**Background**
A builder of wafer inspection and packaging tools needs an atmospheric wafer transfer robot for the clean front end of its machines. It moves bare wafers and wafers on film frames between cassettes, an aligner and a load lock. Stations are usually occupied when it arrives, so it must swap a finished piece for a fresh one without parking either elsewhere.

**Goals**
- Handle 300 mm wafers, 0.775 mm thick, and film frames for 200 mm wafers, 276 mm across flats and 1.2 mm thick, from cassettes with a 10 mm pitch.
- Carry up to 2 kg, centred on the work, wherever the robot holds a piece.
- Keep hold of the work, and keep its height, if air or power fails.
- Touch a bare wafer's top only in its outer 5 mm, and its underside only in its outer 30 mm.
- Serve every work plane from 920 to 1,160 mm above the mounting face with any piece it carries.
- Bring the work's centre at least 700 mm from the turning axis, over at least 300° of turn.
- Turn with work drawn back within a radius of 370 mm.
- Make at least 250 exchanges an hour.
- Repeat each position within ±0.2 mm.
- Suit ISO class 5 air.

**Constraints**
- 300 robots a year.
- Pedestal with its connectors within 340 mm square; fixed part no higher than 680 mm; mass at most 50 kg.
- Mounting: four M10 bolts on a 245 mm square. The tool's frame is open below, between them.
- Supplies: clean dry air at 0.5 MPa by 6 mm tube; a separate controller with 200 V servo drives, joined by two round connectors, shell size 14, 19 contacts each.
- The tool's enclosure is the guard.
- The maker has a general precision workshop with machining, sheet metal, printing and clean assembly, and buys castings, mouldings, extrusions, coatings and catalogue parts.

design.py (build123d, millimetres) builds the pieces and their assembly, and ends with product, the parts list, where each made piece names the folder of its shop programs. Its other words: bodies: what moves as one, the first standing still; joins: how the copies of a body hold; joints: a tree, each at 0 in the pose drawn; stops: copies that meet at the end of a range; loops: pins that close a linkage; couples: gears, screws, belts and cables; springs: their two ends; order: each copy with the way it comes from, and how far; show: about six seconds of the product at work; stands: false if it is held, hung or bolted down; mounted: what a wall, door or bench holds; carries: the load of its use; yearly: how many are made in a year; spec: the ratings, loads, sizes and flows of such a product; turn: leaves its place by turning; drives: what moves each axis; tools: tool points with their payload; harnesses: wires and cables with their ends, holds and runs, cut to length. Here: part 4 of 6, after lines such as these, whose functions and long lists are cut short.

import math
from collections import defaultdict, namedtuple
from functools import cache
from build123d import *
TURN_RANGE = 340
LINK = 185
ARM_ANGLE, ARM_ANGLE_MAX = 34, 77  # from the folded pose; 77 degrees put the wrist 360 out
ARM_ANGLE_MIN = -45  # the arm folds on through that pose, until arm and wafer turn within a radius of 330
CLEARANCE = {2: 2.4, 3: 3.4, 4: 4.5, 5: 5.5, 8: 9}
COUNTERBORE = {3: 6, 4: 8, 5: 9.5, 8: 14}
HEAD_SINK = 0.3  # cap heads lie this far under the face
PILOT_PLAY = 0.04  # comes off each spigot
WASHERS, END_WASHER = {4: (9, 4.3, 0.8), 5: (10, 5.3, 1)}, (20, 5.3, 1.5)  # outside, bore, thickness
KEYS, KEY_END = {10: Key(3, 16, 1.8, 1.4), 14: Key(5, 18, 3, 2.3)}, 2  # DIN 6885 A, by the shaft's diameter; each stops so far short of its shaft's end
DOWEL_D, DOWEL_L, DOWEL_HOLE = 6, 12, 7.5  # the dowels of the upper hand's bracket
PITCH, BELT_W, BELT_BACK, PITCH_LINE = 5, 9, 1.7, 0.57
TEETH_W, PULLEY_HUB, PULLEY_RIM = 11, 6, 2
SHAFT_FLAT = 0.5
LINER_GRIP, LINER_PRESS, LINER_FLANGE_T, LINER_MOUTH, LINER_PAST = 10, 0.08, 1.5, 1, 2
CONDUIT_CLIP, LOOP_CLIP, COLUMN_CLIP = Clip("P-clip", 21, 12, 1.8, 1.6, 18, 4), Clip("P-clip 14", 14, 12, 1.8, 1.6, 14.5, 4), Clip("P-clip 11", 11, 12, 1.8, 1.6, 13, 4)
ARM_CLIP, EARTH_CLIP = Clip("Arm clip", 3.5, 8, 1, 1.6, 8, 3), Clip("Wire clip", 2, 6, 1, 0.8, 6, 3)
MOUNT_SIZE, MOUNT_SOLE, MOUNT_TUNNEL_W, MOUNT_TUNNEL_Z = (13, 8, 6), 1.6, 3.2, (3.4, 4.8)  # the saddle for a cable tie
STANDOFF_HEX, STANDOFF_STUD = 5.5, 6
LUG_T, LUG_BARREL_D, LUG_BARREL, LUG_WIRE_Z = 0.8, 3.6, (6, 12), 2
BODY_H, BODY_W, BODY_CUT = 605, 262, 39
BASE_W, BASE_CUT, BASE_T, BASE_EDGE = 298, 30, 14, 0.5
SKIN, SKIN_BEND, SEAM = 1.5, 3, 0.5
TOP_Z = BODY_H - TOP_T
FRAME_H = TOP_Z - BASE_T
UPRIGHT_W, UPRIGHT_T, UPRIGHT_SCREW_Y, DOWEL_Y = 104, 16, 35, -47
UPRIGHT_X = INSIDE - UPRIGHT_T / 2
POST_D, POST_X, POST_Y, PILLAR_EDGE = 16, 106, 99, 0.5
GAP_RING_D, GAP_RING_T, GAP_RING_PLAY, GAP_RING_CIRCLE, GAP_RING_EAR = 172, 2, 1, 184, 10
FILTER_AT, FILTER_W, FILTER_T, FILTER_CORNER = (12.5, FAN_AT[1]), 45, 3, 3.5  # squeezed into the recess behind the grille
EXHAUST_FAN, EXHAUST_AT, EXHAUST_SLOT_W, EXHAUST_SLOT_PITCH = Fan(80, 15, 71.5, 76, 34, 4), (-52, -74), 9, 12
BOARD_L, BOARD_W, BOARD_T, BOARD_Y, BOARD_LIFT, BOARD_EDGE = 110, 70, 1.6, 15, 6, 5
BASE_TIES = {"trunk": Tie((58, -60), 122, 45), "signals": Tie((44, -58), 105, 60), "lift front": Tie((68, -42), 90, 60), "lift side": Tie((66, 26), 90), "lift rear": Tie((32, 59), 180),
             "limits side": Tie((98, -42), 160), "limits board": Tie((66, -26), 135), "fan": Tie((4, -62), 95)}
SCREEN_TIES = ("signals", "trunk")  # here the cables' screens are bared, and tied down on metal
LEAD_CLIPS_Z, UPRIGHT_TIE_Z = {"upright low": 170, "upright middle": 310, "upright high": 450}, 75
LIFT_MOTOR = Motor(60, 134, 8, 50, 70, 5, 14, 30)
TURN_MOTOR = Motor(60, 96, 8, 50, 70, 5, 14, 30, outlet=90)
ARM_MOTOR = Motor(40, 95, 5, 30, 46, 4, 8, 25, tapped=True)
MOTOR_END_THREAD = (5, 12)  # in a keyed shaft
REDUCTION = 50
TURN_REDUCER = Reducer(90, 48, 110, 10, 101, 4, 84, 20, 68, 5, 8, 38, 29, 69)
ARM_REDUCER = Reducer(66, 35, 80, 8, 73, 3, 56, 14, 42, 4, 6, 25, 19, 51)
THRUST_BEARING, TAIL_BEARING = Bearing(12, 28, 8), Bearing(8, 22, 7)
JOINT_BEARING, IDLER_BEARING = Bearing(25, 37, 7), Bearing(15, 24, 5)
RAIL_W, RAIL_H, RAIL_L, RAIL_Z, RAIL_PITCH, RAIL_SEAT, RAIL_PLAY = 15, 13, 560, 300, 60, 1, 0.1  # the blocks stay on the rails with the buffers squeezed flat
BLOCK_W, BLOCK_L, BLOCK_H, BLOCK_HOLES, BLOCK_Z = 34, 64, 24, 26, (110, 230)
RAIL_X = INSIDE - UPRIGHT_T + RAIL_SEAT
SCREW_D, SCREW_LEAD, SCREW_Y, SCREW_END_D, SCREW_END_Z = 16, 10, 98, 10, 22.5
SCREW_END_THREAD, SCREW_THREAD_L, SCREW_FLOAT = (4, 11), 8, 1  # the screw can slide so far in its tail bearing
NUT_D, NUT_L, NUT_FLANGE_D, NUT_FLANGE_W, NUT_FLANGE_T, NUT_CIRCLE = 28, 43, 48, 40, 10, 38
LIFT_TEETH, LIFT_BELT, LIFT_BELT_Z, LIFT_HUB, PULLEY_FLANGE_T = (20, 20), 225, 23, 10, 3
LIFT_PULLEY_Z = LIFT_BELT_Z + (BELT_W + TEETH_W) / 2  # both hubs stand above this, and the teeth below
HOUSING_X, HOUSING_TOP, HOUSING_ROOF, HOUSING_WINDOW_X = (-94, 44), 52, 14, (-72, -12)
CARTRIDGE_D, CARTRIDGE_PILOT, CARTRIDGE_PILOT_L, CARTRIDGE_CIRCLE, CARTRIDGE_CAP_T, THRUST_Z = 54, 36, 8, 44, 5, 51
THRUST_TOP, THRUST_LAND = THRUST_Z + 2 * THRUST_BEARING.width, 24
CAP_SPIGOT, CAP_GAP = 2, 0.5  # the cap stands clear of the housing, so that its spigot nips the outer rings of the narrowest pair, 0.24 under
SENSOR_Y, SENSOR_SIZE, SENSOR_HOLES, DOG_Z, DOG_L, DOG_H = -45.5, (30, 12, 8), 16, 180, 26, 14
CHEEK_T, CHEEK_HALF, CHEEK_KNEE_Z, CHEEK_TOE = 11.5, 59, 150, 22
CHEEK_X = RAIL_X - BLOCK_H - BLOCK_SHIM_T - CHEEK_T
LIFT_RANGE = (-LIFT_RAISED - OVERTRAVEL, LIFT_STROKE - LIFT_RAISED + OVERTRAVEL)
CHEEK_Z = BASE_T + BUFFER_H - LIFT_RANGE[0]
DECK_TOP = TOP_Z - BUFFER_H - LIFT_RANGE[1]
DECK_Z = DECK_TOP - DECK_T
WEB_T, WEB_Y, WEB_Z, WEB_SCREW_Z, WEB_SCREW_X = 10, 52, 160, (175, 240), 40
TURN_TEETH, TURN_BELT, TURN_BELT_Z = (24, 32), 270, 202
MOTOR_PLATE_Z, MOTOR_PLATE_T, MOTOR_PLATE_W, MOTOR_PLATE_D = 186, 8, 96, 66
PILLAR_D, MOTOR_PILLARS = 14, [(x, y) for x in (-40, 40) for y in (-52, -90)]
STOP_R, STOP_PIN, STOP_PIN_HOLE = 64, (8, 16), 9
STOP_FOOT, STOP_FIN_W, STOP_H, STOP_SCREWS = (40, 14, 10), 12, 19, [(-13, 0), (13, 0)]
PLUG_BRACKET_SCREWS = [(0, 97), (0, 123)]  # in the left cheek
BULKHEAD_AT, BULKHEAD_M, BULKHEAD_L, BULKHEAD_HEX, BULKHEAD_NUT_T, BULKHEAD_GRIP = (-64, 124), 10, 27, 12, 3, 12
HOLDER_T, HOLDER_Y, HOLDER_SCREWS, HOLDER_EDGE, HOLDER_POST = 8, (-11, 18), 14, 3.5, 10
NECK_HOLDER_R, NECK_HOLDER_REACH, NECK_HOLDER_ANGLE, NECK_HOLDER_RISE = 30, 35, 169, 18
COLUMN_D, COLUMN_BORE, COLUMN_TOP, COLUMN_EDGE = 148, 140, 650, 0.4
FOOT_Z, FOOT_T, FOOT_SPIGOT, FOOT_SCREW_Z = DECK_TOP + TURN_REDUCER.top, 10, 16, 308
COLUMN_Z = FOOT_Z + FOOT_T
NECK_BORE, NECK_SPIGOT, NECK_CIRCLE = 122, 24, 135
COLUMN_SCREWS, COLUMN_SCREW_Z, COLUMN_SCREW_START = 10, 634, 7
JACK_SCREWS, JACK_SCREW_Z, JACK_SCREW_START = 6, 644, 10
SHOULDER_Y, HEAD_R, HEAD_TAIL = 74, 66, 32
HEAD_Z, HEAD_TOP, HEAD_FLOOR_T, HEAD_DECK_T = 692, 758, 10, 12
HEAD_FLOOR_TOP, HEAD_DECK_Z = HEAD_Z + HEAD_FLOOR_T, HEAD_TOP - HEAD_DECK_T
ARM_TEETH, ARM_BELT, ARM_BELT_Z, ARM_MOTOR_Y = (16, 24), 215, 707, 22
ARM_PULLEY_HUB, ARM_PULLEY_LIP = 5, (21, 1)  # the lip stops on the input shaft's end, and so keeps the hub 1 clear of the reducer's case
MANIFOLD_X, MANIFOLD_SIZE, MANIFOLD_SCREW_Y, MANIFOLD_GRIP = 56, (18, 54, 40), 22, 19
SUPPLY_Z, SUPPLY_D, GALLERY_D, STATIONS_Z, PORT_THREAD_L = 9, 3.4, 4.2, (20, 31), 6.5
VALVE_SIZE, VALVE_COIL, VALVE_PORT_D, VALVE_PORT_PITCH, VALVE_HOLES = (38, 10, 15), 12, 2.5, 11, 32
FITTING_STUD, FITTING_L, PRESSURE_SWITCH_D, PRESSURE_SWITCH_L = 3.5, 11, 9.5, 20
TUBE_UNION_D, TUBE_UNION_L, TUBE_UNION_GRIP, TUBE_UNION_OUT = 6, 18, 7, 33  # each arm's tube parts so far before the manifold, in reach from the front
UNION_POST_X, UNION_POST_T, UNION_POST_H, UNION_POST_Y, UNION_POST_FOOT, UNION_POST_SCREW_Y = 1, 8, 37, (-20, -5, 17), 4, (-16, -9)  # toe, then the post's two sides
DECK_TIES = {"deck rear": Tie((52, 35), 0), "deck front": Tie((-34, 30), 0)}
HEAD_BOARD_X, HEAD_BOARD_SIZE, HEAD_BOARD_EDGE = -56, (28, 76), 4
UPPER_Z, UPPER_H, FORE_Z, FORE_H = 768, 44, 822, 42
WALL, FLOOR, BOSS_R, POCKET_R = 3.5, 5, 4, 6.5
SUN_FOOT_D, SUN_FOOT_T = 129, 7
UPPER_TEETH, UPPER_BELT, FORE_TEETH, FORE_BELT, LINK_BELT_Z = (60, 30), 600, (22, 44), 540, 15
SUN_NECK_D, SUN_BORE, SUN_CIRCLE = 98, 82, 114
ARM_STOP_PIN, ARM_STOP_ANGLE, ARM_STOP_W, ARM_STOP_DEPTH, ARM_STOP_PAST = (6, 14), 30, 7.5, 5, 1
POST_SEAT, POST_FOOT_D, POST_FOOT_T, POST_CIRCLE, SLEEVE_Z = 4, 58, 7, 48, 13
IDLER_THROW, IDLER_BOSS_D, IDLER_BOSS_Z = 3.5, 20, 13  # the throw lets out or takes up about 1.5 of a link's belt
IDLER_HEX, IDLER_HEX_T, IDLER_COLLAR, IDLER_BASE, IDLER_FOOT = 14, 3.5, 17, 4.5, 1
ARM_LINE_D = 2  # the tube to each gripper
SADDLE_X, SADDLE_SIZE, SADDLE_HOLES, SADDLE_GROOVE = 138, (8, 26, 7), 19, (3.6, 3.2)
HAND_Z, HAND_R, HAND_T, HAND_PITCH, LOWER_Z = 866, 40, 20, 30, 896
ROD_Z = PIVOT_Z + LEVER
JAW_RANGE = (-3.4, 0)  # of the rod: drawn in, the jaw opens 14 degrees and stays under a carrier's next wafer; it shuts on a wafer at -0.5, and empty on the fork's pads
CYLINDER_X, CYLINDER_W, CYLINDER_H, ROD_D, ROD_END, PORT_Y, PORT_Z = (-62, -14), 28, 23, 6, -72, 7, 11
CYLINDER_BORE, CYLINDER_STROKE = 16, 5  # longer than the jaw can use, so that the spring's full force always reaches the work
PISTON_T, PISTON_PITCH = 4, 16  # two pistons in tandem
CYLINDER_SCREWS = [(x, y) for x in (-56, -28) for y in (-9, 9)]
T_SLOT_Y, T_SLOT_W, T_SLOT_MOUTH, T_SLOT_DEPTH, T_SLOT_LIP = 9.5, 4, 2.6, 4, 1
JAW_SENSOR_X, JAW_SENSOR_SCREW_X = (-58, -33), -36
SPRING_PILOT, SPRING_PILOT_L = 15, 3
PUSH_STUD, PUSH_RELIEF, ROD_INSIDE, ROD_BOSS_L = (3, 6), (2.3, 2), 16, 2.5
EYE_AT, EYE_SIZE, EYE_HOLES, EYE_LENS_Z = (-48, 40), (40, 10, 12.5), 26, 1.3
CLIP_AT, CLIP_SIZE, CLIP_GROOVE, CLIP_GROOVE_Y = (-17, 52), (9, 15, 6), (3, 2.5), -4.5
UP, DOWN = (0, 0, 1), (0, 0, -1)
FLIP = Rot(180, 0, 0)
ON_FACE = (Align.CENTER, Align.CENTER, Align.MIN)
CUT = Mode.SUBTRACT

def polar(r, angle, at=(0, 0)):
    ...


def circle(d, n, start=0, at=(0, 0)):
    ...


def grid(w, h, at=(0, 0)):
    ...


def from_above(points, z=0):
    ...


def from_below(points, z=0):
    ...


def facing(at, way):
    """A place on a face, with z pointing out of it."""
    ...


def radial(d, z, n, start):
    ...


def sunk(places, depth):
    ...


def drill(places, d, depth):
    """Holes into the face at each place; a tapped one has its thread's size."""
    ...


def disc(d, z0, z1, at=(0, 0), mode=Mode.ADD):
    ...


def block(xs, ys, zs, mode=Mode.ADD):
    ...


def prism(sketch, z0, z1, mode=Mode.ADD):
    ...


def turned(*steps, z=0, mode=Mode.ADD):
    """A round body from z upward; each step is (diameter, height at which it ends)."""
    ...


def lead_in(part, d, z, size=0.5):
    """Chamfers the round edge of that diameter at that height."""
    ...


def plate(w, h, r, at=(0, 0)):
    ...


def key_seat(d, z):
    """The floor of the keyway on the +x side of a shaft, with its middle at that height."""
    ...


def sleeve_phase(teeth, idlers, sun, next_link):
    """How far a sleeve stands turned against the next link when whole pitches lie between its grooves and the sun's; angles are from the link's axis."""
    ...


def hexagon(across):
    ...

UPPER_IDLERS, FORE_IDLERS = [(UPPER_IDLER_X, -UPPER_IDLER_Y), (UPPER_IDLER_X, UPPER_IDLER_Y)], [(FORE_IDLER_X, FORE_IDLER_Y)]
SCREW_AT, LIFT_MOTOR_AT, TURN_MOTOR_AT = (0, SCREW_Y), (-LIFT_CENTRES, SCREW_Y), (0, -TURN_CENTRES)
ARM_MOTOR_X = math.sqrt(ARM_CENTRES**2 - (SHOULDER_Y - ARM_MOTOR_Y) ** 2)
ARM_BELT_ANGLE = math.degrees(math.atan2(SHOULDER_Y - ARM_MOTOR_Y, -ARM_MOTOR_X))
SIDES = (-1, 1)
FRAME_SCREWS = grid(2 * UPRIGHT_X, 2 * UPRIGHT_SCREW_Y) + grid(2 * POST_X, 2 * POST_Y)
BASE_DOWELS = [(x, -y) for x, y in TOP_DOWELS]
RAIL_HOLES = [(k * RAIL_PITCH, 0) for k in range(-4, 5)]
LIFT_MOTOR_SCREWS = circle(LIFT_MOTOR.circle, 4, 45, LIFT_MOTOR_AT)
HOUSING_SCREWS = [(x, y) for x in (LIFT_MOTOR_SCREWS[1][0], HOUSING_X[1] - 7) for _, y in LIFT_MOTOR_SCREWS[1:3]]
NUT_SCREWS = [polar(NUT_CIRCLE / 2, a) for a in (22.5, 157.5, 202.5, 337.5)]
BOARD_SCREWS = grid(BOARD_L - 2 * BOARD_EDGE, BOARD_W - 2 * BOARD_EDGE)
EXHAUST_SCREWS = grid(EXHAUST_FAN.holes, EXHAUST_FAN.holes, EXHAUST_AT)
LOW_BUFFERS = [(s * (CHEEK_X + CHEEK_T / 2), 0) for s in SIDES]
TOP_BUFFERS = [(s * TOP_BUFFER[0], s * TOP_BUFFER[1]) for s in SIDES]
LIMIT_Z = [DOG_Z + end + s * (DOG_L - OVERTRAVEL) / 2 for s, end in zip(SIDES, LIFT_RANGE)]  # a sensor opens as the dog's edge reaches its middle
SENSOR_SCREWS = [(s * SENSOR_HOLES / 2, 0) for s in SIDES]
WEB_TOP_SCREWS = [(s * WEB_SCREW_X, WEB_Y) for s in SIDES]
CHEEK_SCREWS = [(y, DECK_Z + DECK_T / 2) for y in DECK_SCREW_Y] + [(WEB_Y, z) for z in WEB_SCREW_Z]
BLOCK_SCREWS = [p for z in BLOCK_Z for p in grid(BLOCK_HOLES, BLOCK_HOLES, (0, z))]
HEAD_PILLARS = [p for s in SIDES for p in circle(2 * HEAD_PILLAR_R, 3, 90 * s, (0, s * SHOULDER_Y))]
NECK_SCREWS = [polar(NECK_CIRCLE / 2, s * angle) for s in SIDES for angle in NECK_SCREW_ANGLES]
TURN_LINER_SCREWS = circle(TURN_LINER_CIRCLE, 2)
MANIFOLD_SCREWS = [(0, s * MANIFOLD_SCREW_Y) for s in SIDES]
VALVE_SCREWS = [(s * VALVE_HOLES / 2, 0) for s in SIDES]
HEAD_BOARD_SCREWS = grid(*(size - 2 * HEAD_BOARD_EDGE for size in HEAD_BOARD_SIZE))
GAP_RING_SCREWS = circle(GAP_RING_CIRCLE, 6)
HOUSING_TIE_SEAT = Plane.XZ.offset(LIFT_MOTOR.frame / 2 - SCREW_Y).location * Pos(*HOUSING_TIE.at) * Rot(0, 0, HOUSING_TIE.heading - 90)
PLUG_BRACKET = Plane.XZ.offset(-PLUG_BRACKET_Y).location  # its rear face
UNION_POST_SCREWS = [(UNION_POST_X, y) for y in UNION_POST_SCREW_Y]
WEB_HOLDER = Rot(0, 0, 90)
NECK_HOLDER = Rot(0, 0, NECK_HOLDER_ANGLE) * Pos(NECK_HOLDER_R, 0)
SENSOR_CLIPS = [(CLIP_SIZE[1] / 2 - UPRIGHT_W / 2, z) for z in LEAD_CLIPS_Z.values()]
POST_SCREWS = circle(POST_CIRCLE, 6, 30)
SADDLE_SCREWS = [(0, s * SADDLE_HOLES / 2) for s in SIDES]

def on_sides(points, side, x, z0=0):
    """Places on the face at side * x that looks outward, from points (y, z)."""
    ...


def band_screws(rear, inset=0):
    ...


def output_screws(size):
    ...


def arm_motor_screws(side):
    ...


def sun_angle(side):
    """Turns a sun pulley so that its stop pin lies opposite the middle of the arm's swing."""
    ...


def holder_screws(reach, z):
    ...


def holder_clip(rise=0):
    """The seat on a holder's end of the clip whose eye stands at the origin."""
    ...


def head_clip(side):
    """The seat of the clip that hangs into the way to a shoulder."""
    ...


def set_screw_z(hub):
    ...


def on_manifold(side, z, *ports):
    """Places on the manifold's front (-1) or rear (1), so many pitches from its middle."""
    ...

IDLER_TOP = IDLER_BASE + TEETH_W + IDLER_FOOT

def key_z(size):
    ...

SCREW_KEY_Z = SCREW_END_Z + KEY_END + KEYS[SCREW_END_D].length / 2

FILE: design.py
@cache
def make_fan(size):
    """Blows toward z = 0; its rotor is drawn in one piece with its frame"""
    width, t, holes, bore, hub, m = size
    with BuildPart() as p:
        prism(plate(width, width, 3), 0, t)
        disc(bore, 0, t, mode=CUT)
        disc(hub, 1, t)
        with Locations((0, 0, t / 2)), PolarLocations((bore + hub) / 4 - 0.1, 7):
            Box((bore - hub) / 2 + 1, 1, 0.6 * t, rotation=(35, 0, 0))
        drill(from_below(grid(holes, holes)), CLEARANCE[m], t)
    return p.part


@cache
def make_filter():
    with BuildPart() as p:
        prism(plate(FILTER_W, FILTER_W, FILTER_CORNER), 0, FILTER_T)
    return p.part


@cache
def make_p_clip(size):
    """Its ear lies on z = 0 round the screw, and what it holds runs along y."""
    _, bore, width, wall, ear, reach, m = size
    with BuildPart() as p:
        with BuildSketch(Plane.XZ), Locations((reach, bore / 2 + wall)):
            Circle(bore / 2 + wall)
            Circle(bore / 2, mode=CUT)
        extrude(amount=width / 2, both=True)
        block((0, reach), (-width / 2, width / 2), (0, ear))
        disc(width, 0, ear)
        disc(CLEARANCE[m], 0, ear, mode=CUT)
    return p.part


@cache
def make_tie_mount():
    """The bundle lies on it along y, and the tie passes through it over the screw's head."""
    length, _, h = MOUNT_SIZE
    with BuildPart() as p:
        Box(*MOUNT_SIZE, align=ON_FACE)
        block((-length, length), (-MOUNT_TUNNEL_W / 2, MOUNT_TUNNEL_W / 2), MOUNT_TUNNEL_Z, CUT)
        turned((CLEARANCE[3], MOUNT_SOLE), (COUNTERBORE[3], h), mode=CUT)
    return p.part


@cache
def make_standoff(h):
    with BuildPart() as p:
        prism(hexagon(STANDOFF_HEX), 0, h)
        disc(3, -STANDOFF_STUD, 0)
        drill([Pos(0, 0, h)], 3, 9)
    return p.part


@cache
def make_ring_lug(m):
    """Its ring lies on z = 0 round the screw, and the wire comes from +x."""
    start, end = LUG_BARREL
    with BuildPart() as p:
        disc(2 * m, 0, LUG_T)
        block((0, end), (-LUG_BARREL_D / 2, LUG_BARREL_D / 2), (0, LUG_T))
        with Locations(facing((start, 0, LUG_WIRE_Z), (1, 0, 0))):
            Cylinder(LUG_BARREL_D / 2, end - start, align=ON_FACE)
            Cylinder(EARTH_CLIP.bore / 2, end - start, align=ON_FACE, mode=CUT)
        disc(CLEARANCE[m], 0, LUG_T, mode=CUT)
    return p.part


@cache
def make_clinch_stud(m, length):
    with BuildPart() as p:
        turned((m, length))
        lead_in(p, m, length, 0.12 * m)
    return p.part


@cache
def make_valve():
    """Its gasket lies on z = 0, with the ports along x."""
    length, w, h = VALVE_SIZE
    with BuildPart() as p:
        Box(*VALVE_SIZE, align=ON_FACE)
        block((length / 2, length / 2 + VALVE_COIL), (-w / 2, w / 2), (1, h + 2))
        disc(4, h, h + 1, (length / 4, 0))  # the button that works it by hand
        drill(from_below([(k * VALVE_PORT_PITCH, 0) for k in (-1, 0, 1)]), VALVE_PORT_D, h / 2)
        drill(from_below(VALVE_SCREWS), CLEARANCE[2], h)
    return p.part


@cache
def make_blanking_plug():
    with BuildPart() as p:
        turned((5, 0), (8, 3), z=-FITTING_STUD)
        prism(hexagon(2.5), 0.5, 3, CUT)
    return p.part


@cache
def make_pressure_switch():
    with BuildPart() as p:
        turned((5, 0), (PRESSURE_SWITCH_D, PRESSURE_SWITCH_L), z=-FITTING_STUD)
        prism(hexagon(10), 0, 5)
        disc(2, -FITTING_STUD, 4, mode=CUT)
    return p.part


def t_slot(xs, y, play=0, mode=Mode.ADD):
    """A slot for a sensor in the cylinder's top, or the sensor itself, drawn up against the lips."""
    block(xs, (y - (T_SLOT_W - play) / 2, y + (T_SLOT_W - play) / 2), (CYLINDER_H - T_SLOT_DEPTH + 3 * play, CYLINDER_H - T_SLOT_LIP), mode)
    block(xs, (y - (T_SLOT_MOUTH - play) / 2, y + (T_SLOT_MOUTH - play) / 2), (CYLINDER_H - T_SLOT_LIP, CYLINDER_H), mode)


@cache
def make_cylinder_body():
    front, rear = CYLINDER_X
    with BuildPart() as p:
        block(CYLINDER_X, (-CYLINDER_W / 2, CYLINDER_W / 2), (0, CYLINDER_H))
        chamfer(p.edges().filter_by(Axis.X).group_by(Axis.Z)[-1], 1.5)
        for s in SIDES:
            t_slot(CYLINDER_X, s * T_SLOT_Y, mode=CUT)
        with Locations(facing((front, 0, ROD_Z), (-1, 0, 0))):  # the rod's bearing, which centres the spring
            Cylinder(SPRING_PILOT / 2, ROD_BOSS_L, align=ON_FACE)
        drill([facing((front - ROD_BOSS_L, 0, ROD_Z), (-1, 0, 0))], ROD_D + 0.05, ROD_BOSS_L + ROD_INSIDE + PISTON_PITCH - JAW_RANGE[0])
        chambers = [facing((front + ROD_INSIDE + k * PISTON_PITCH - JAW_RANGE[0], 0, ROD_Z), (1, 0, 0)) for k in (0, 1)]
        drill(chambers, CYLINDER_BORE + 0.05, PISTON_T + CYLINDER_STROKE)
        drill([facing((rear, s * PORT_Y, PORT_Z), (1, 0, 0)) for s in SIDES], 3, 5)
        drill(from_below(CYLINDER_SCREWS), 3, 7.5)
    return p.part


@cache
def make_cylinder_rod():
    """Rod and pistons along z, from the rod's end."""
    near = CYLINDER_X[0] - ROD_END + ROD_INSIDE
    with BuildPart() as p:
        turned((ROD_D, near - PISTON_T), (CYLINDER_BORE, near), (ROD_D, near + PISTON_PITCH - PISTON_T), (CYLINDER_BORE, near + PISTON_PITCH))
        drill(from_below([(0, 0)]), PUSH_STUD[0], PUSH_STUD[1] + 2)
    return p.part


@cache
def make_jaw_sensor():
    """Reads the piston's magnet, and so tells an open jaw from one that holds work or has shut empty; its set screw jacks it tight in the slot."""
    with BuildPart() as p:
        t_slot(JAW_SENSOR_X, -T_SLOT_Y, 0.1)
        drill(from_above([(JAW_SENSOR_SCREW_X, -T_SLOT_Y)], CYLINDER_H), 2, T_SLOT_DEPTH)
    return p.part


@cache
def make_vent_filter():
    with BuildPart() as p:
        turned((3, 0), (5, 6), z=-FITTING_STUD)
        prism(hexagon(5.5), 0, 2)
        disc(1.5, -FITTING_STUD, 4, mode=CUT)
    return p.part


@cache
def make_fitting(m, tube_d):
    across = tube_d + 4
    with BuildPart() as p:
        turned((m, 0), z=-FITTING_STUD)
        prism(hexagon(across), 0, 3)
        turned((across - 0.5, FITTING_L - 2), (across - 2, FITTING_L - 1), (across - 0.5, FITTING_L), z=3)
        turned((m / 2, 4), (tube_d, FITTING_L), z=-FITTING_STUD, mode=CUT)
    return p.part


@cache
def make_tube_union():
    """A release sleeve at each end frees the tube."""
    d, length, grip = TUBE_UNION_D, TUBE_UNION_L, TUBE_UNION_GRIP
    with BuildPart() as p:
        turned((d, 1), (d - 2, 2), (d, length - 2), (d - 2, length - 1), (d, length))
        turned((ARM_LINE_D, grip), (0.6 * ARM_LINE_D, length - grip), (ARM_LINE_D, length), mode=CUT)
    return p.part


@cache
def make_wafer_sensor():
    with BuildPart() as p:
        Box(*EYE_SIZE, align=ON_FACE)
        chamfer(p.edges().filter_by(Axis.Y).group_by(Axis.Z)[-1], 2)
        drill(from_below([(s * EYE_HOLES / 2, 0) for s in SIDES]), CLEARANCE[3], EYE_SIZE[2])
        drill([facing((-EYE_SIZE[0] / 2, 0, EYE_LENS_Z), (-1, 0, 0))], 2, 0.8)  # the lens looks square at the wafer's rim, under pivot block and jaw
    return p.part


# ======================================================================== where each copy stands, in the order of assembly

PLACES, BODIES = defaultdict(list), defaultdict(list, frame=[])
JOINS, JOINTS, COUPLES, LOOPS, STOPS, SPRINGS, DRIVES, TOOLS = [], [], [], [], [], [], [], []
HOLDS, MOUNTS, STAGES = {}, {}, {}  # for the wiring, by name: clips, tie mounts, and the copies after which something is laid or plugged
FASTENERS = {"Cap screw": "ISO4762", "Button screw": "ISO7380", "Countersunk screw": "ISO10642", "Set screw": "ISO4026"}


def fit(piece, body, *places):
    """Enters copies of a piece on a body, and gives their names."""
    names = [f"{piece}-{len(PLACES[piece]) + k + 1}" for k in range(len(places))]
    PLACES[piece] += places
    BODIES[body] += names
    return names


def put(names, way=UP, travel=60):
    return [{"put": names, "from": list(way), "travel": travel}]


def first(names):
    return [{"put": names}]


def wound(names):
    return [{"put": names, "in_place": "wound"}]


def built_aside(name, steps, way=UP, travel=60):
    return [{"group": name, "steps": steps}] + put(["@" + name], way, travel)


def led_in(steps, *moves):
    """Adds to the way of each of these steps the moves that lead on out of the machine."""
    return [{"put": step["put"], "path": [[step["travel"] * v for v in step["from"]], *map(list, moves)]} if "from" in step else step for step in steps]


def spot(at, *point):
    return [round(v, 3) for v in (at * Pos(*(point or (0, 0, 0)))).position]


def heading(at, way=UP):
    return tuple(round(v, 6) + 0.0 for v in (at * Pos(*way)).position - at.position)


def screws(kind, m, length, body, places, at=Pos(), travel=None):
    """A step for each direction in which these screws go in."""
    ways = defaultdict(list)
    for place in places:
        ways[heading(at * place)] += fit(f"{kind} screw M{m}x{length}", body, at * place)
    return [step for way, names in ways.items() for step in put(names, way, travel or length + 2)]


def sunk_caps(m, length, body, places, at=Pos()):
    return screws("Cap", m, length, body, sunk(places, m + HEAD_SINK), at, length + m + 2)


def washered_caps(m, length, body, places, at=Pos()):
    washers = fit(f"Washer M{m}", body, *[at * place for place in places])
    return put(washers, heading(at * places[0]), 10) + screws("Cap", m, length, body, sunk(places, -WASHERS[m][2]), at)


def pressed(names, into):
    JOINS.extend([name, into, "press"] for name in names)
    return names


def dowels(body, into, places, way=UP):
    """Each is pressed in by half."""
    return put(pressed(fit(f"Dowel {DOWEL_D}x{DOWEL_L}", body, *sunk(places, DOWEL_L / 2)), into), way, DOWEL_L)


def lined(piece, body, into, at, travel):
    return put(pressed(fit(piece, body, at), into), UP, travel)


def hinge(name, on, at, axis=UP, **more):
    JOINTS.append({"name": name, "type": "hinge", "on": on, "moves": name, "at": spot(at), "axis": list(axis), **more})


def bearing(name, at, inner_body, outer_body, pressed_into=None):
    inner, outer = fit(f"{name} inner ring", inner_body, at), fit(f"{name} outer ring", outer_body, at)
    return inner + (pressed(outer, pressed_into) if pressed_into else outer)


def key_name(d):
    return f"Key {KEYS[d].width}x{KEYS[d].length}"


def key(d, body, at, z):
    return put(fit(key_name(d), body, at * key_seat(d, z)), heading(at, (1, 0, 0)), 10)


def keyed_pulley(piece, body, at, bore, length, hub=PULLEY_HUB):
    """A pulley slid on its shaft, with a set screw on the key or the flat."""
    wheel, tip = fit(piece, body, at), bore / 2 + (KEYS[bore].width - KEYS[bore].shaft_depth if bore in KEYS else -SHAFT_FLAT)
    return wheel[0], wheel, screws("Set", 3, length, body, [facing((tip + length, 0, set_screw_z(hub)), (1, 0, 0))], at, 15)


def motor(name, size, on, rotor, at, pulley_z):
    """A servo motor with its pulley, built aside. Gives case and shaft, the pulley and the steps."""
    unit = fit(f"{name} motor case", on, at) + fit(f"{name} motor shaft", rotor, at)
    steps = first(unit) + (key(size.shaft, rotor, at, key_z(size)) if size.shaft in KEYS else [])
    wheel, copies, screw = keyed_pulley(f"{name} motor pulley", rotor, at * Pos(0, 0, pulley_z), size.shaft, 8)
    hinge(rotor, on, at)
    return unit, wheel, steps + put(copies, heading(at), 30) + screw


def reducer(name, size, on, output, rotor, at, belt_z, turned_by=0, hub=PULLEY_HUB):
    """A strain wave unit with the pulley on its hollow input. Gives input and output, the pulley and the steps."""
    unit = fit(f"{name} reducer input", rotor, at) + fit(f"{name} reducer output", output, at * Rot(0, 0, turned_by)) + fit(f"{name} reducer case", on, at)
    seat = Pos(at.position.X, at.position.Y, belt_z + BELT_W + 1) * FLIP
    wheel, copies, screw = keyed_pulley(f"{name} pulley", rotor, seat, size.input, 8, hub)
    hinge(rotor, on, at)
    return unit[:2], wheel, first(unit) + put(copies, DOWN, 25) + screw


def belt(piece, body, at, follows, drive, between, step=wound, **more):
    copy = fit(piece, body, at)
    COUPLES.append({"follows": follows, "drive": drive, "between": between, "belt": copy[0], **more})
    return step(copy)


def idler(name, body, seat, belt_copy, drive, sleeve):
    """A toothed wheel on two bearings and an eccentric stud, lowered into the slack belt; it turns with the sleeve."""
    at = seat * Pos(0, 0, IDLER_TOP) * FLIP
    wheel, stud = fit("Idler wheel", name, at * Pos(0, 0, IDLER_BASE)), fit("Idler stud", body, at)
    # The first bearing goes on the stud by its inner ring, and the wheel over it with an anvil behind the outer ring;
    # a flat ram then presses the second by both rings at once, with stud and wheel on a stepped anvil. No force passes through the balls.
    steps = first(stud)
    for z, then in ((0, put(wheel, DOWN, 20)), (TEETH_W - IDLER_BEARING.width, [])):
        rings = bearing("Idler bearing", at * Pos(0, 0, IDLER_BASE + z), body, name, wheel[0])
        steps += put(pressed(rings[:1], stud[0]) + rings[1:], DOWN, 20) + then
    hinge(name, body, seat * Pos(0, 0, IDLER_FOOT + TEETH_W / 2))
    COUPLES.append({"follows": name, "drive": drive, "between": [wheel[0], sleeve], "belt": belt_copy})
    return built_aside(name, steps, UP, 40) + screws("Cap", 4, 25, body, [Pos(IDLER_THROW, 0, IDLER_TOP)], seat)


def board(piece, body, at, holes, lift=BOARD_LIFT, screw=("Cap", 3, 14)):
    """A board on its spacers."""
    steps = put(fit(f"Board spacer {lift}", body, *[at * hole for hole in from_above(holes)]), UP, 15) + put(fit(piece, body, at * Pos(0, 0, lift)), UP, 30)
    return steps + screws(*screw, body, from_above(holes, lift + BOARD_T), at)


def stage(name, steps):
    """Names the end of these steps, for the wiring that is done then."""
    STAGES[name] = steps[-1]["put"][0]
    return steps


def holding(name, copy, eye, along=(0, 1, 0)):
    HOLDS[name] = {"by": copy[0], "at": spot(eye), "along": heading(eye, along)}
    return copy


def p_clip(name, size, body, at):
    return holding(name, fit(size.piece, body, at), at * Pos(size.reach, 0, size.bore / 2 + size.wall))


def screwed_clip(name, size, body, seat, hanging=False):
    """It is sprung over the laid harness, and its screw draws it shut."""
    top = seat * Pos(0, 0, size.ear)
    return put(p_clip(name, size, body, top * FLIP if hanging else seat), heading(seat), 6) + screws("Button", size.screw, 8, body, [top])


def holder(piece, body, at, reach, rise=0):
    """It is clipped to the column's harness at a mark, and then screwed in place."""
    steps = first(fit(piece, body, at)) + screwed_clip(piece.lower(), COLUMN_CLIP, body, at * holder_clip(rise))
    return built_aside(piece.lower(), steps, DOWN, 15 + rise) + screws("Cap", 3, 14, body, holder_screws(reach, -HOLDER_T), at)


def lead_clip(name, body, seat):
    return holding(name, fit("Tube clip", body, seat), seat * Pos(0, CLIP_GROOVE_Y, CLIP_GROOVE[1] / 2), (1, 0, 0))


def tie_mount(name, body, seat):
    copy = fit("Screen saddle" if name in SCREEN_TIES else "Tie mount", body, seat)
    MOUNTS[name] = copy[0], seat
    return put(copy, heading(seat), 10) + screws("Button", 3, 8, body, [Pos(0, 0, MOUNT_SOLE)], seat)


def tie_mounts(ties, body, face, turned_over=Pos()):
    steps = []
    for name, (at, angle, standoff) in ties.items():
        seat = face * Pos(*at) * Rot(0, 0, angle - 90) * turned_over
        if standoff:
            steps += put(fit(f"Standoff {standoff}", body, seat), heading(seat), 10)
        steps += tie_mount(name, body, seat * Pos(0, 0, standoff))
    return steps


def lift_drive():
    axis, spindle = Pos(*SCREW_AT), "lift screw"
    screw = fit("Ball screw", spindle, axis) + fit("Ball nut", "lift", axis * Pos(0, 0, DECK_Z))
    cartridge = fit("Screw housing", "frame", axis * Pos(0, 0, HOUSING_TOP))
    steps = first(screw) + put(fit("Bearing cap", "frame", axis * Pos(0, 0, THRUST_TOP)), DOWN)
    for k in (1, 0):
        steps += put(bearing("Thrust bearing", axis * Pos(0, 0, THRUST_Z + k * THRUST_BEARING.width), spindle, "frame"), DOWN)
    steps += put(cartridge, DOWN) + put(fit("Screw locknut", spindle, axis * Pos(0, 0, THRUST_Z) * FLIP), DOWN, 30)
    hub, flange = axis * Pos(0, 0, LIFT_PULLEY_Z) * FLIP, axis * Pos(0, 0, LIFT_PULLEY_Z - TEETH_W) * FLIP
    wheel, = fit("Screw pulley", spindle, hub)
    steps += key(SCREW_END_D, spindle, axis, SCREW_KEY_Z) + put([wheel], DOWN, 25) + put(fit("Pulley flange", spindle, flange), DOWN, 10)
    steps += screws("Countersunk", SCREW_END_THREAD[0], 12, spindle, [Pos(0, 0, PULLEY_FLANGE_T)], flange)
    steps = first(fit("Lift housing", "frame", Pos(0, 0, BASE_T))) + built_aside("ball screw", steps)
    steps += screws("Cap", 4, 30, "frame", from_above(circle(CARTRIDGE_CIRCLE, 4, 45, SCREW_AT), THRUST_TOP + CAP_SPIGOT + CARTRIDGE_CAP_T))
    face = Pos(*LIFT_MOTOR_AT, HOUSING_TOP) * FLIP
    unit, motor_wheel, aside = motor("Lift", LIFT_MOTOR, "frame", "lift rotor", face, HOUSING_TOP - LIFT_PULLEY_Z)
    end = face * Pos(0, 0, LIFT_MOTOR.shaft_l)
    aside += put(fit("Shaft end washer", "lift rotor", end), DOWN, 10) + screws("Cap", MOTOR_END_THREAD[0], 10, "lift rotor", [Pos(0, 0, END_WASHER[2])], end)
    steps += built_aside("lift motor", aside) + washered_caps(4, 20, "frame", from_above(LIFT_MOTOR_SCREWS, HOUSING_TOP + LIFT_MOTOR.flange_t))
    steps += belt("Lift belt", "frame", Pos(*LIFT_MOTOR_AT, LIFT_BELT_Z), "lift rotor", spindle, [motor_wheel, wheel])
    hinge(spindle, "frame", axis * Pos(0, 0, THRUST_TOP))
    COUPLES.append({"follows": spindle, "drive": "lift", "ratio": -360 / SCREW_LEAD, "between": screw, "unit": True})
    DRIVES.append({"joint": "lift", "by": unit, "rated": 700, "peak": 2100, "speed": 400, "brake": True})  # 1.27 N m on a lead of 10, at 88%
    return built_aside("lift drive", steps) + sunk_caps(5, 16, "frame", from_below(HOUSING_SCREWS))


def on_rail(side, z, out=0, y=0):
    return Plane((side * (RAIL_X - out), y, z), x_dir=UP, z_dir=(-side, 0, 0)).location


def frame():
    steps = put(pressed(fit("Dowel 5x20", "frame", *from_above(BASE_DOWELS, BASE_T - 10)), "Base plate-1"), UP, 15)
    for s in SIDES:
        upright = fit("Upright", "frame", Rot(0, 0, 90 - 90 * s) * Pos(UPRIGHT_X, 0, BASE_T))
        aside = first(upright) + put(fit("Rail", "frame", on_rail(s, RAIL_Z)), (-s, 0, 0), 20)
        aside += screws("Cap", 4, 16, "frame", from_above(RAIL_HOLES, RAIL_H - 5.3), on_rail(s, RAIL_Z), 25)
        aside += put(pressed(fit("Dowel 5x20", "frame", Pos(s * UPRIGHT_X, s * DOWEL_Y, TOP_Z - 10)), upright[0]), UP, 15)
        for z in LIMIT_Z if s > 0 else ():
            seat = on_rail(s, z, RAIL_SEAT, SENSOR_Y)
            aside += put(fit("Limit sensor", "frame", seat), (-s, 0, 0), 15) + sunk_caps(3, 10, "frame", from_above(SENSOR_SCREWS, SENSOR_SIZE[2]), seat)
        if s > 0:
            aside += tie_mount("upright", "frame", on_rail(s, UPRIGHT_TIE_Z, RAIL_SEAT, SENSOR_Y) * Rot(0, 0, 90))
        steps += built_aside(f"upright {s:+}", aside, UP, 30)
        steps += put(fit("Guide block", "lift", *[on_rail(s, z) for z in BLOCK_Z]), UP, FRAME_H)
    steps += put(fit("Corner post", "frame", *from_above(grid(2 * POST_X, 2 * POST_Y), BASE_T)), UP, 20)
    steps += sunk_caps(8, 20, "frame", from_below(FRAME_SCREWS)) + put(fit("Buffer", "frame", *from_above(LOW_BUFFERS, BASE_T)), UP, 15)
    steps += put(fit("Exhaust fan", "frame", Pos(*EXHAUST_AT, BASE_T)), UP, 30) + screws("Cap", 4, 25, "frame", from_above(EXHAUST_SCREWS, BASE_T + EXHAUST_FAN.thickness))
    steps += tie_mount("housing", "frame", HOUSING_TIE_SEAT) + tie_mounts(BASE_TIES, "frame", Pos(0, 0, BASE_T))
    steps += stage("base", board("Interface board", "frame", Pos(0, BOARD_Y, BASE_T), BOARD_SCREWS))
    for name, (y, z) in zip(LEAD_CLIPS_Z, SENSOR_CLIPS):
        seat = on_rail(1, z, RAIL_SEAT, y)
        steps += put(lead_clip(name, "frame", seat), (-1, 0, 0), 10) + screws("Button", 3, 12, "frame", [Pos(0, 0, CLIP_SIZE[2])], seat)
    return steps


def carriage():
    steps = first(fit("Carriage deck", "lift", Pos(0, 0, DECK_Z))) + put(fit("Carriage web", "lift", Pos(0, WEB_Y, WEB_Z)), DOWN, 20)
    steps += sunk_caps(5, 20, "lift", from_above(WEB_TOP_SCREWS, DECK_TOP))
    for s, name in zip(SIDES, ("Left cheek", "Right cheek")):
        steps += put(fit(name, "lift", Pos(s * CHEEK_X, 0, CHEEK_Z)), (s, 0, 0), 20) + sunk_caps(5, 16, "lift", on_sides(CHEEK_SCREWS, s, CHEEK_X + CHEEK_T))
    dog = Plane((CHEEK_X + CHEEK_T, SENSOR_Y, DOG_Z), x_dir=UP, z_dir=(1, 0, 0)).location
    steps += put(fit("Limit dog", "lift", dog), (1, 0, 0), 20) + sunk_caps(3, 16, "lift", from_above(SENSOR_SCREWS, DOG_H), dog)
    stop = Pos(0, STOP_R, DECK_TOP)
    steps += put(fit("Turn stop", "lift", stop), UP, 20) + sunk_caps(5, 16, "lift", from_above(STOP_SCREWS, STOP_FOOT[2]), stop)
    steps = built_aside("carriage", steps, UP, FRAME_H)
    for s in SIDES:
        steps += put(fit("Block shim", "lift", *[on_rail(s, z, BLOCK_H) for z in BLOCK_Z]), (0, -1, 0), 80)
        steps += sunk_caps(4, 12, "lift", on_sides(BLOCK_SCREWS, -s, -CHEEK_X))
    # The range runs from buffer to buffer; the controller keeps to the stroke of 340 within it.
    JOINTS.append({"name": "lift", "type": "slide", "on": "frame", "moves": "lift", "at": [0, 0, DECK_Z], "axis": list(UP), "range": list(LIFT_RANGE)})
    STOPS.append({"joint": "lift", "at": LIFT_RANGE[0], "between": ["Left cheek-1", "Buffer-1"]})
    STOPS.append({"joint": "lift", "at": LIFT_RANGE[1], "between": ["Carriage deck-1", "Buffer-3"]})
    bolts = fit("Cap screw M5x20", "lift", *[Pos(*SCREW_AT) * at for at in from_below(NUT_SCREWS, DECK_Z - NUT_FLANGE_T)])
    return steps + [{"put": bolts, "path": [[0, 0, -56], [0, 60, 0]]}]


BULKHEAD = PLUG_BRACKET * Pos(*BULKHEAD_AT, SKIN)


def plug_bracket():
    steps = first(fit("Plug bracket", "lift", Pos())) + put(fit("Bulkhead union", "lift", BULKHEAD), (0, -1, 0), 20)
    steps += put(fit("Bulkhead nut", "lift", BULKHEAD * Pos(0, 0, -SKIN) * FLIP), (0, 1, 0), 15)
    return built_aside("plug bracket", steps, (1, 0, 0), 20) + screws("Button", 3, 8, "lift", on_sides(PLUG_BRACKET_SCREWS, 1, SKIN - CHEEK_X), travel=60)

def turn_drive():
    seat = Pos(0, 0, DECK_TOP)
    hinge("turn", "lift", seat, range=[-TURN_RANGE / 2, TURN_RANGE / 2])
    gearing, wheel, steps = reducer("Turn", TURN_REDUCER, "lift", "turn", "turn input", seat, TURN_BELT_Z)
    steps = built_aside("turn reducer", steps, UP, 100) + screws("Cap", 4, 20, "lift", from_above(circle(TURN_REDUCER.circle, 8, 22.5), TURN_REDUCER.flange_t), seat)
    flange, plate_top = Pos(*TURN_MOTOR_AT, MOTOR_PLATE_Z), MOTOR_PLATE_Z + MOTOR_PLATE_T
    unit, motor_wheel, aside = motor("Turn", TURN_MOTOR, "lift", "turn rotor", flange * Rot(0, 0, 180), TURN_BELT_Z - 1 - MOTOR_PLATE_Z)
    aside += put(fit("Motor plate", "lift", flange), UP, 40) + screws("Cap", 5, 16, "lift", from_below(circle(TURN_MOTOR.circle, 4, 45), -TURN_MOTOR.flange_t), flange)
    aside += put(fit("Motor pillar", "lift", *from_above(MOTOR_PILLARS, plate_top)), UP, 20) + washered_caps(5, 20, "lift", from_below(MOTOR_PILLARS, MOTOR_PLATE_Z))
    steps += built_aside("turn motor", aside, (0, -1, 0), 130) + sunk_caps(5, 20, "lift", from_above(MOTOR_PILLARS, DECK_TOP))
    steps += belt("Turn belt", "lift", Pos(*TURN_MOTOR_AT, TURN_BELT_Z) * Rot(0, 0, 90), "turn rotor", "turn input", [motor_wheel, wheel])
    COUPLES.append({"follows": "turn input", "drive": "turn", "ratio": -REDUCTION, "between": gearing, "unit": True})
    DRIVES.append({"joint": "turn", "by": unit, "rated": 30, "peak": 85, "speed": 260, "brake": False})  # 0.64 N m times 66.7, at 70%
    foot = fit("Column foot", "turn", Pos(0, 0, FOOT_Z))
    pin = pressed(fit("Dowel 8x16", "turn", Pos(0, -STOP_R, FOOT_Z + STOP_PIN_HOLE - STOP_PIN[1])), foot[0])
    steps += built_aside("column foot", first(foot) + put(pin, DOWN, 15), UP, 30)
    steps += screws("Cap", 5, 20, "turn", from_above(output_screws(TURN_REDUCER), COLUMN_Z))
    steps += lined("Turn liner", "turn", foot[0], Pos(0, 0, COLUMN_Z), 120)
    return steps + screws("Button", 3, 8, "turn", from_above(TURN_LINER_SCREWS, COLUMN_Z + LINER_FLANGE_T))


def top_and_column():
    top = fit("Top plate", "frame", Pos(0, 0, TOP_Z))
    aside = first(top) + put(bearing("Tail bearing", Pos(*SCREW_AT, TOP_Z), "lift screw", "frame", top[0]), DOWN, 15)
    aside += put(fit("Buffer", "frame", *from_below(TOP_BUFFERS, TOP_Z)), DOWN, 15)
    aside += put(fit("Gap ring", "frame", Pos(0, 0, TOP_Z - GAP_RING_T)), DOWN, 20) + screws("Button", 3, 8, "frame", from_below(GAP_RING_SCREWS, TOP_Z - GAP_RING_T))
    steps = built_aside("top plate", aside, UP, 40) + sunk_caps(8, 25, "frame", from_above(FRAME_SCREWS, BODY_H))
    steps += put(fit("Column", "turn", Pos(0, 0, COLUMN_Z)), UP, 320)
    return steps + column_screws(FOOT_SCREW_Z)


def column_screws(z):
    return screws("Countersunk", 4, 12, "turn", radial(COLUMN_D, z, COLUMN_SCREWS, COLUMN_SCREW_START))


ARMS = {-1: "lower", 1: "upper"}
DRAWN_BACK, STRETCHED = ARM_ANGLE_MIN - ARM_ANGLE, ARM_ANGLE_MAX - ARM_ANGLE


def joint_angles(side):
    """Of the upper arm against the head, and of the forearm against the upper arm."""
    return side * (90 + ARM_ANGLE), side * (180 - 2 * ARM_ANGLE)


def link_places(side):
    """Upper arm, forearm and hand of the arm on that side, each at its own underside."""
    shoulder, elbow = joint_angles(side)
    upper = Pos(0, side * SHOULDER_Y, UPPER_Z) * Rot(0, 0, shoulder)
    fore = upper * Pos(LINK, 0, FORE_Z - UPPER_Z) * Rot(0, 0, elbow)
    return upper, fore, Pos(-2 * LINK * math.sin(math.radians(ARM_ANGLE)), side * SHOULDER_Y, HAND_Z)


def sleeve_phases(side):
    """How the elbow's sleeve is clamped under the forearm, and the wrist's under the hand."""
    shoulder, elbow = joint_angles(side)
    return sleeve_phase(UPPER_TEETH, UPPER_IDLERS, sun_angle(side) - shoulder, elbow), sleeve_phase(FORE_TEETH, FORE_IDLERS, -elbow, -shoulder - elbow)


MANIFOLD = Pos(MANIFOLD_X, 0, HEAD_FLOOR_TOP)
TUBE_UNIONS = [MANIFOLD * on_manifold(-1, z, 1)[0] * Pos(0, 0, TUBE_UNION_OUT) for z in STATIONS_Z]


def valve_block():
    """The manifold with its fittings, switch and valves, built aside."""
    front, rear, h = (-1, 0, 0), (1, 0, 0), MANIFOLD_SIZE[2]
    on_face = lambda *where: [MANIFOLD * at for at in on_manifold(*where)]
    steps = first(fit("Manifold", "turn", MANIFOLD)) + put(fit("Blanking plug", "turn", MANIFOLD * Pos(0, 0, h)), UP, 10)
    steps += put(fit("Inlet fitting", "turn", *on_face(-1, SUPPLY_Z, 0)), front, 10) + put(fit("Pressure switch", "turn", *on_face(1, SUPPLY_Z, 0)), rear, 10)
    for z in STATIONS_Z:
        seat, = on_face(1, z, 0)
        steps += put(fit("Tube fitting", "turn", *on_face(-1, z, 1)), front, 10)
        steps += put(fit("Valve", "turn", seat), rear, 25) + screws("Cap", 2, 20, "turn", from_above(VALVE_SCREWS, VALVE_SIZE[2]), seat)
    return built_aside("valve block", steps, UP, 50) + screws("Cap", 3, 25, "turn", from_above(MANIFOLD_SCREWS, MANIFOLD_GRIP), MANIFOLD, h + 10)


def head():
    """An arm's belt is changed with only the bands off: slide the motor in, undo the arm's clip, part the tube at its union and the wires at the head board's plug,
    lift the belt off the motor's pulley, drop it into the well, and draw it out under pulley and liner, over the two free ends."""
    steps = first(fit("Head floor", "turn", Pos(0, 0, HEAD_Z))) + put(fit("Head pillar", "turn", *from_above(HEAD_PILLARS, HEAD_FLOOR_TOP)), UP, 20)
    steps += sunk_caps(5, 16, "turn", from_below(HEAD_PILLARS, HEAD_Z))
    motors = {}
    for s, arm in ARMS.items():
        flange = Pos(ARM_MOTOR_X, s * ARM_MOTOR_Y, HEAD_Z) * Rot(0, 0, 180)
        unit, motors[s], aside = motor("Arm", ARM_MOTOR, "turn", f"{arm} rotor", flange, ARM_BELT_Z - 1 - HEAD_Z)
        steps += built_aside(f"{arm} motor", aside, DOWN, 40) + washered_caps(4, 16, "turn", from_above(arm_motor_screws(s), HEAD_FLOOR_TOP))
        DRIVES.append({"joint": f"{arm} shoulder", "by": unit, "rated": 16, "peak": 34, "speed": 235, "brake": False})  # 0.32 N m times 75, at 70%
    steps = stage("arm motors", steps) + put(fit("Neck", "turn", Pos(0, 0, COLUMN_TOP)), DOWN, 110) + sunk_caps(4, 16, "turn", from_above(NECK_SCREWS, HEAD_FLOOR_TOP))
    steps += board("Head board", "turn", Pos(HEAD_BOARD_X, 0, HEAD_FLOOR_TOP), HEAD_BOARD_SCREWS) + valve_block()
    post = fit("Union post", "turn", Pos(0, 0, HEAD_FLOOR_TOP))
    steps += built_aside("union post", first(post) + put(pressed(fit("Tube union", "turn", *TUBE_UNIONS), post[0]), (1, 0, 0), 12), UP, 20)
    steps += stage("head floor", screws("Cap", 3, 10, "turn", from_above(UNION_POST_SCREWS, HEAD_FLOOR_TOP + UNION_POST_FOOT)))
    for s, arm in ARMS.items():
        steps += screwed_clip(f"{arm} head clip", ARM_CLIP, "turn", Pos(0, 0, HEAD_Z) * head_clip(s), hanging=True)
    steps += holder("Neck holder", "turn", Pos(0, 0, COLUMN_TOP - NECK_SPIGOT) * NECK_HOLDER, NECK_HOLDER_REACH, NECK_HOLDER_RISE)
    deck = Pos(0, 0, HEAD_DECK_Z)
    upper = built_aside("head deck", first(fit("Head deck", "turn", deck)) + tie_mounts(DECK_TIES, "turn", deck, FLIP), UP, 20)
    upper += stage("head deck", sunk_caps(5, 16, "turn", from_above(HEAD_PILLARS, HEAD_TOP)))
    for s, arm in ARMS.items():
        seat, shoulder = Pos(0, s * SHOULDER_Y, HEAD_TOP), f"{arm} shoulder"
        hinge(shoulder, "turn", seat, (0, 0, s), range=[DRAWN_BACK, STRETCHED])
        gearing, wheel, aside = reducer("Arm", ARM_REDUCER, "turn", shoulder, f"{arm} input", seat, ARM_BELT_Z, joint_angles(s)[0], ARM_PULLEY_HUB)
        upper += built_aside(f"{arm} reducer", aside) + screws("Cap", 3, 16, "turn", from_above(circle(ARM_REDUCER.circle, 8, 22.5), ARM_REDUCER.flange_t), seat)
        run = Rot(0, 0, s * ARM_BELT_ANGLE)
        steps += belt("Arm belt", "turn", Pos(ARM_MOTOR_X, s * ARM_MOTOR_Y, ARM_BELT_Z) * run, f"{arm} rotor", f"{arm} input", [motors[s], wheel], put)
        COUPLES.append({"follows": f"{arm} input", "drive": shoulder, "ratio": -s * REDUCTION, "between": gearing, "unit": True})
        seat *= Rot(0, 0, sun_angle(s))
        sun = fit("Shoulder sun", "turn", seat)
        pin = pressed(fit("Dowel 6x14", "turn", seat * Pos(*polar(SUN_CIRCLE / 2, ARM_STOP_ANGLE))), sun[0])
        upper += built_aside(f"{arm} sun", first(sun) + put(pin, UP, 15), UP, 30) + sunk_caps(4, 12, "turn", from_above(circle(SUN_CIRCLE, 6), SUN_FOOT_T), seat)
    steps = built_aside("head", steps + upper, UP, 70) + column_screws(COLUMN_SCREW_Z)
    steps += screws("Set", 4, 4, "turn", radial(COLUMN_D - PILOT_PLAY, JACK_SCREW_Z, JACK_SCREWS, JACK_SCREW_START))
    return steps + led_in(holder("Web holder", "lift", Pos(0, 0, WEB_Z) * WEB_HOLDER, WEB_Y), (45, 0, 0), (0, 150, 0))


def bands():
    """They shut the head once the arms' harnesses are threaded; the front one is passed round the column and slid up."""
    at = Pos(0, 0, HEAD_Z)
    steps = [{"put": fit("Front band", "turn", at), "path": [[0, 0, -70], [-160, 0, 0]]}] + screws("Button", 3, 8, "turn", band_screws(False))
    return steps + put(fit("Rear band", "turn", at), (1, 0, 0), 40) + screws("Button", 3, 8, "turn", band_screws(True))


def link(piece, joint, body, at, post_h):
    """A link with its post and liner, built aside."""
    seat = at * Pos(LINK, 0, POST_SEAT)
    post = fit(f"{joint} post", body, seat)
    steps = first(fit(piece, body, at)) + put(post, UP, 45) + screws("Countersunk", 4, 10, body, from_below(POST_SCREWS), at * Pos(LINK, 0, 0))
    return built_aside(body, steps + lined(f"{joint} liner", body, post[0], seat * Pos(0, 0, post_h), post_h))


def saddle(body, at):
    """It goes over the laid harness, and is drawn down from below."""
    seat = at * Pos(SADDLE_X, 0, FLOOR)
    copy = holding(f"{body} saddle", fit("Line saddle", body, seat), seat * Pos(0, 0, SADDLE_GROOVE[1] / 2), (1, 0, 0))
    return put(copy, UP, 45) + screws("Countersunk", 3, 12, body, from_below(SADDLE_SCREWS, -FLOOR), seat)


def link_belt(piece, body, at, follows, between, teeth, idlers):
    steps = belt(piece, body, at * Pos(0, 0, LINK_BELT_Z), follows, body, between, ratio=-teeth[0] / teeth[1])
    copy, = steps[0]["put"]
    for k, place in enumerate(idlers, 1):
        steps += idler(f"{follows} idler {k}", body, at * Pos(*place, IDLER_BOSS_Z), copy, follows, between[0])
    return steps


def sleeve(joint, body, at, span, post_body):
    """A sleeve with its two bearings, lowered on its post. Gives the sleeve and the steps."""
    copy, w = fit(f"{joint} sleeve", body, at), JOINT_BEARING.width
    steps = first(copy) + put(bearing("Joint bearing", at, post_body, body, copy[0]), DOWN, 20)
    steps += put(fit(f"{joint} spacer", post_body, at * Pos(0, 0, w)), UP, span)
    steps += put(bearing("Joint bearing", at * Pos(0, 0, span - w), post_body, body, copy[0]), UP, 20)
    return copy[0], built_aside(f"{body} sleeve", steps, UP, 80)
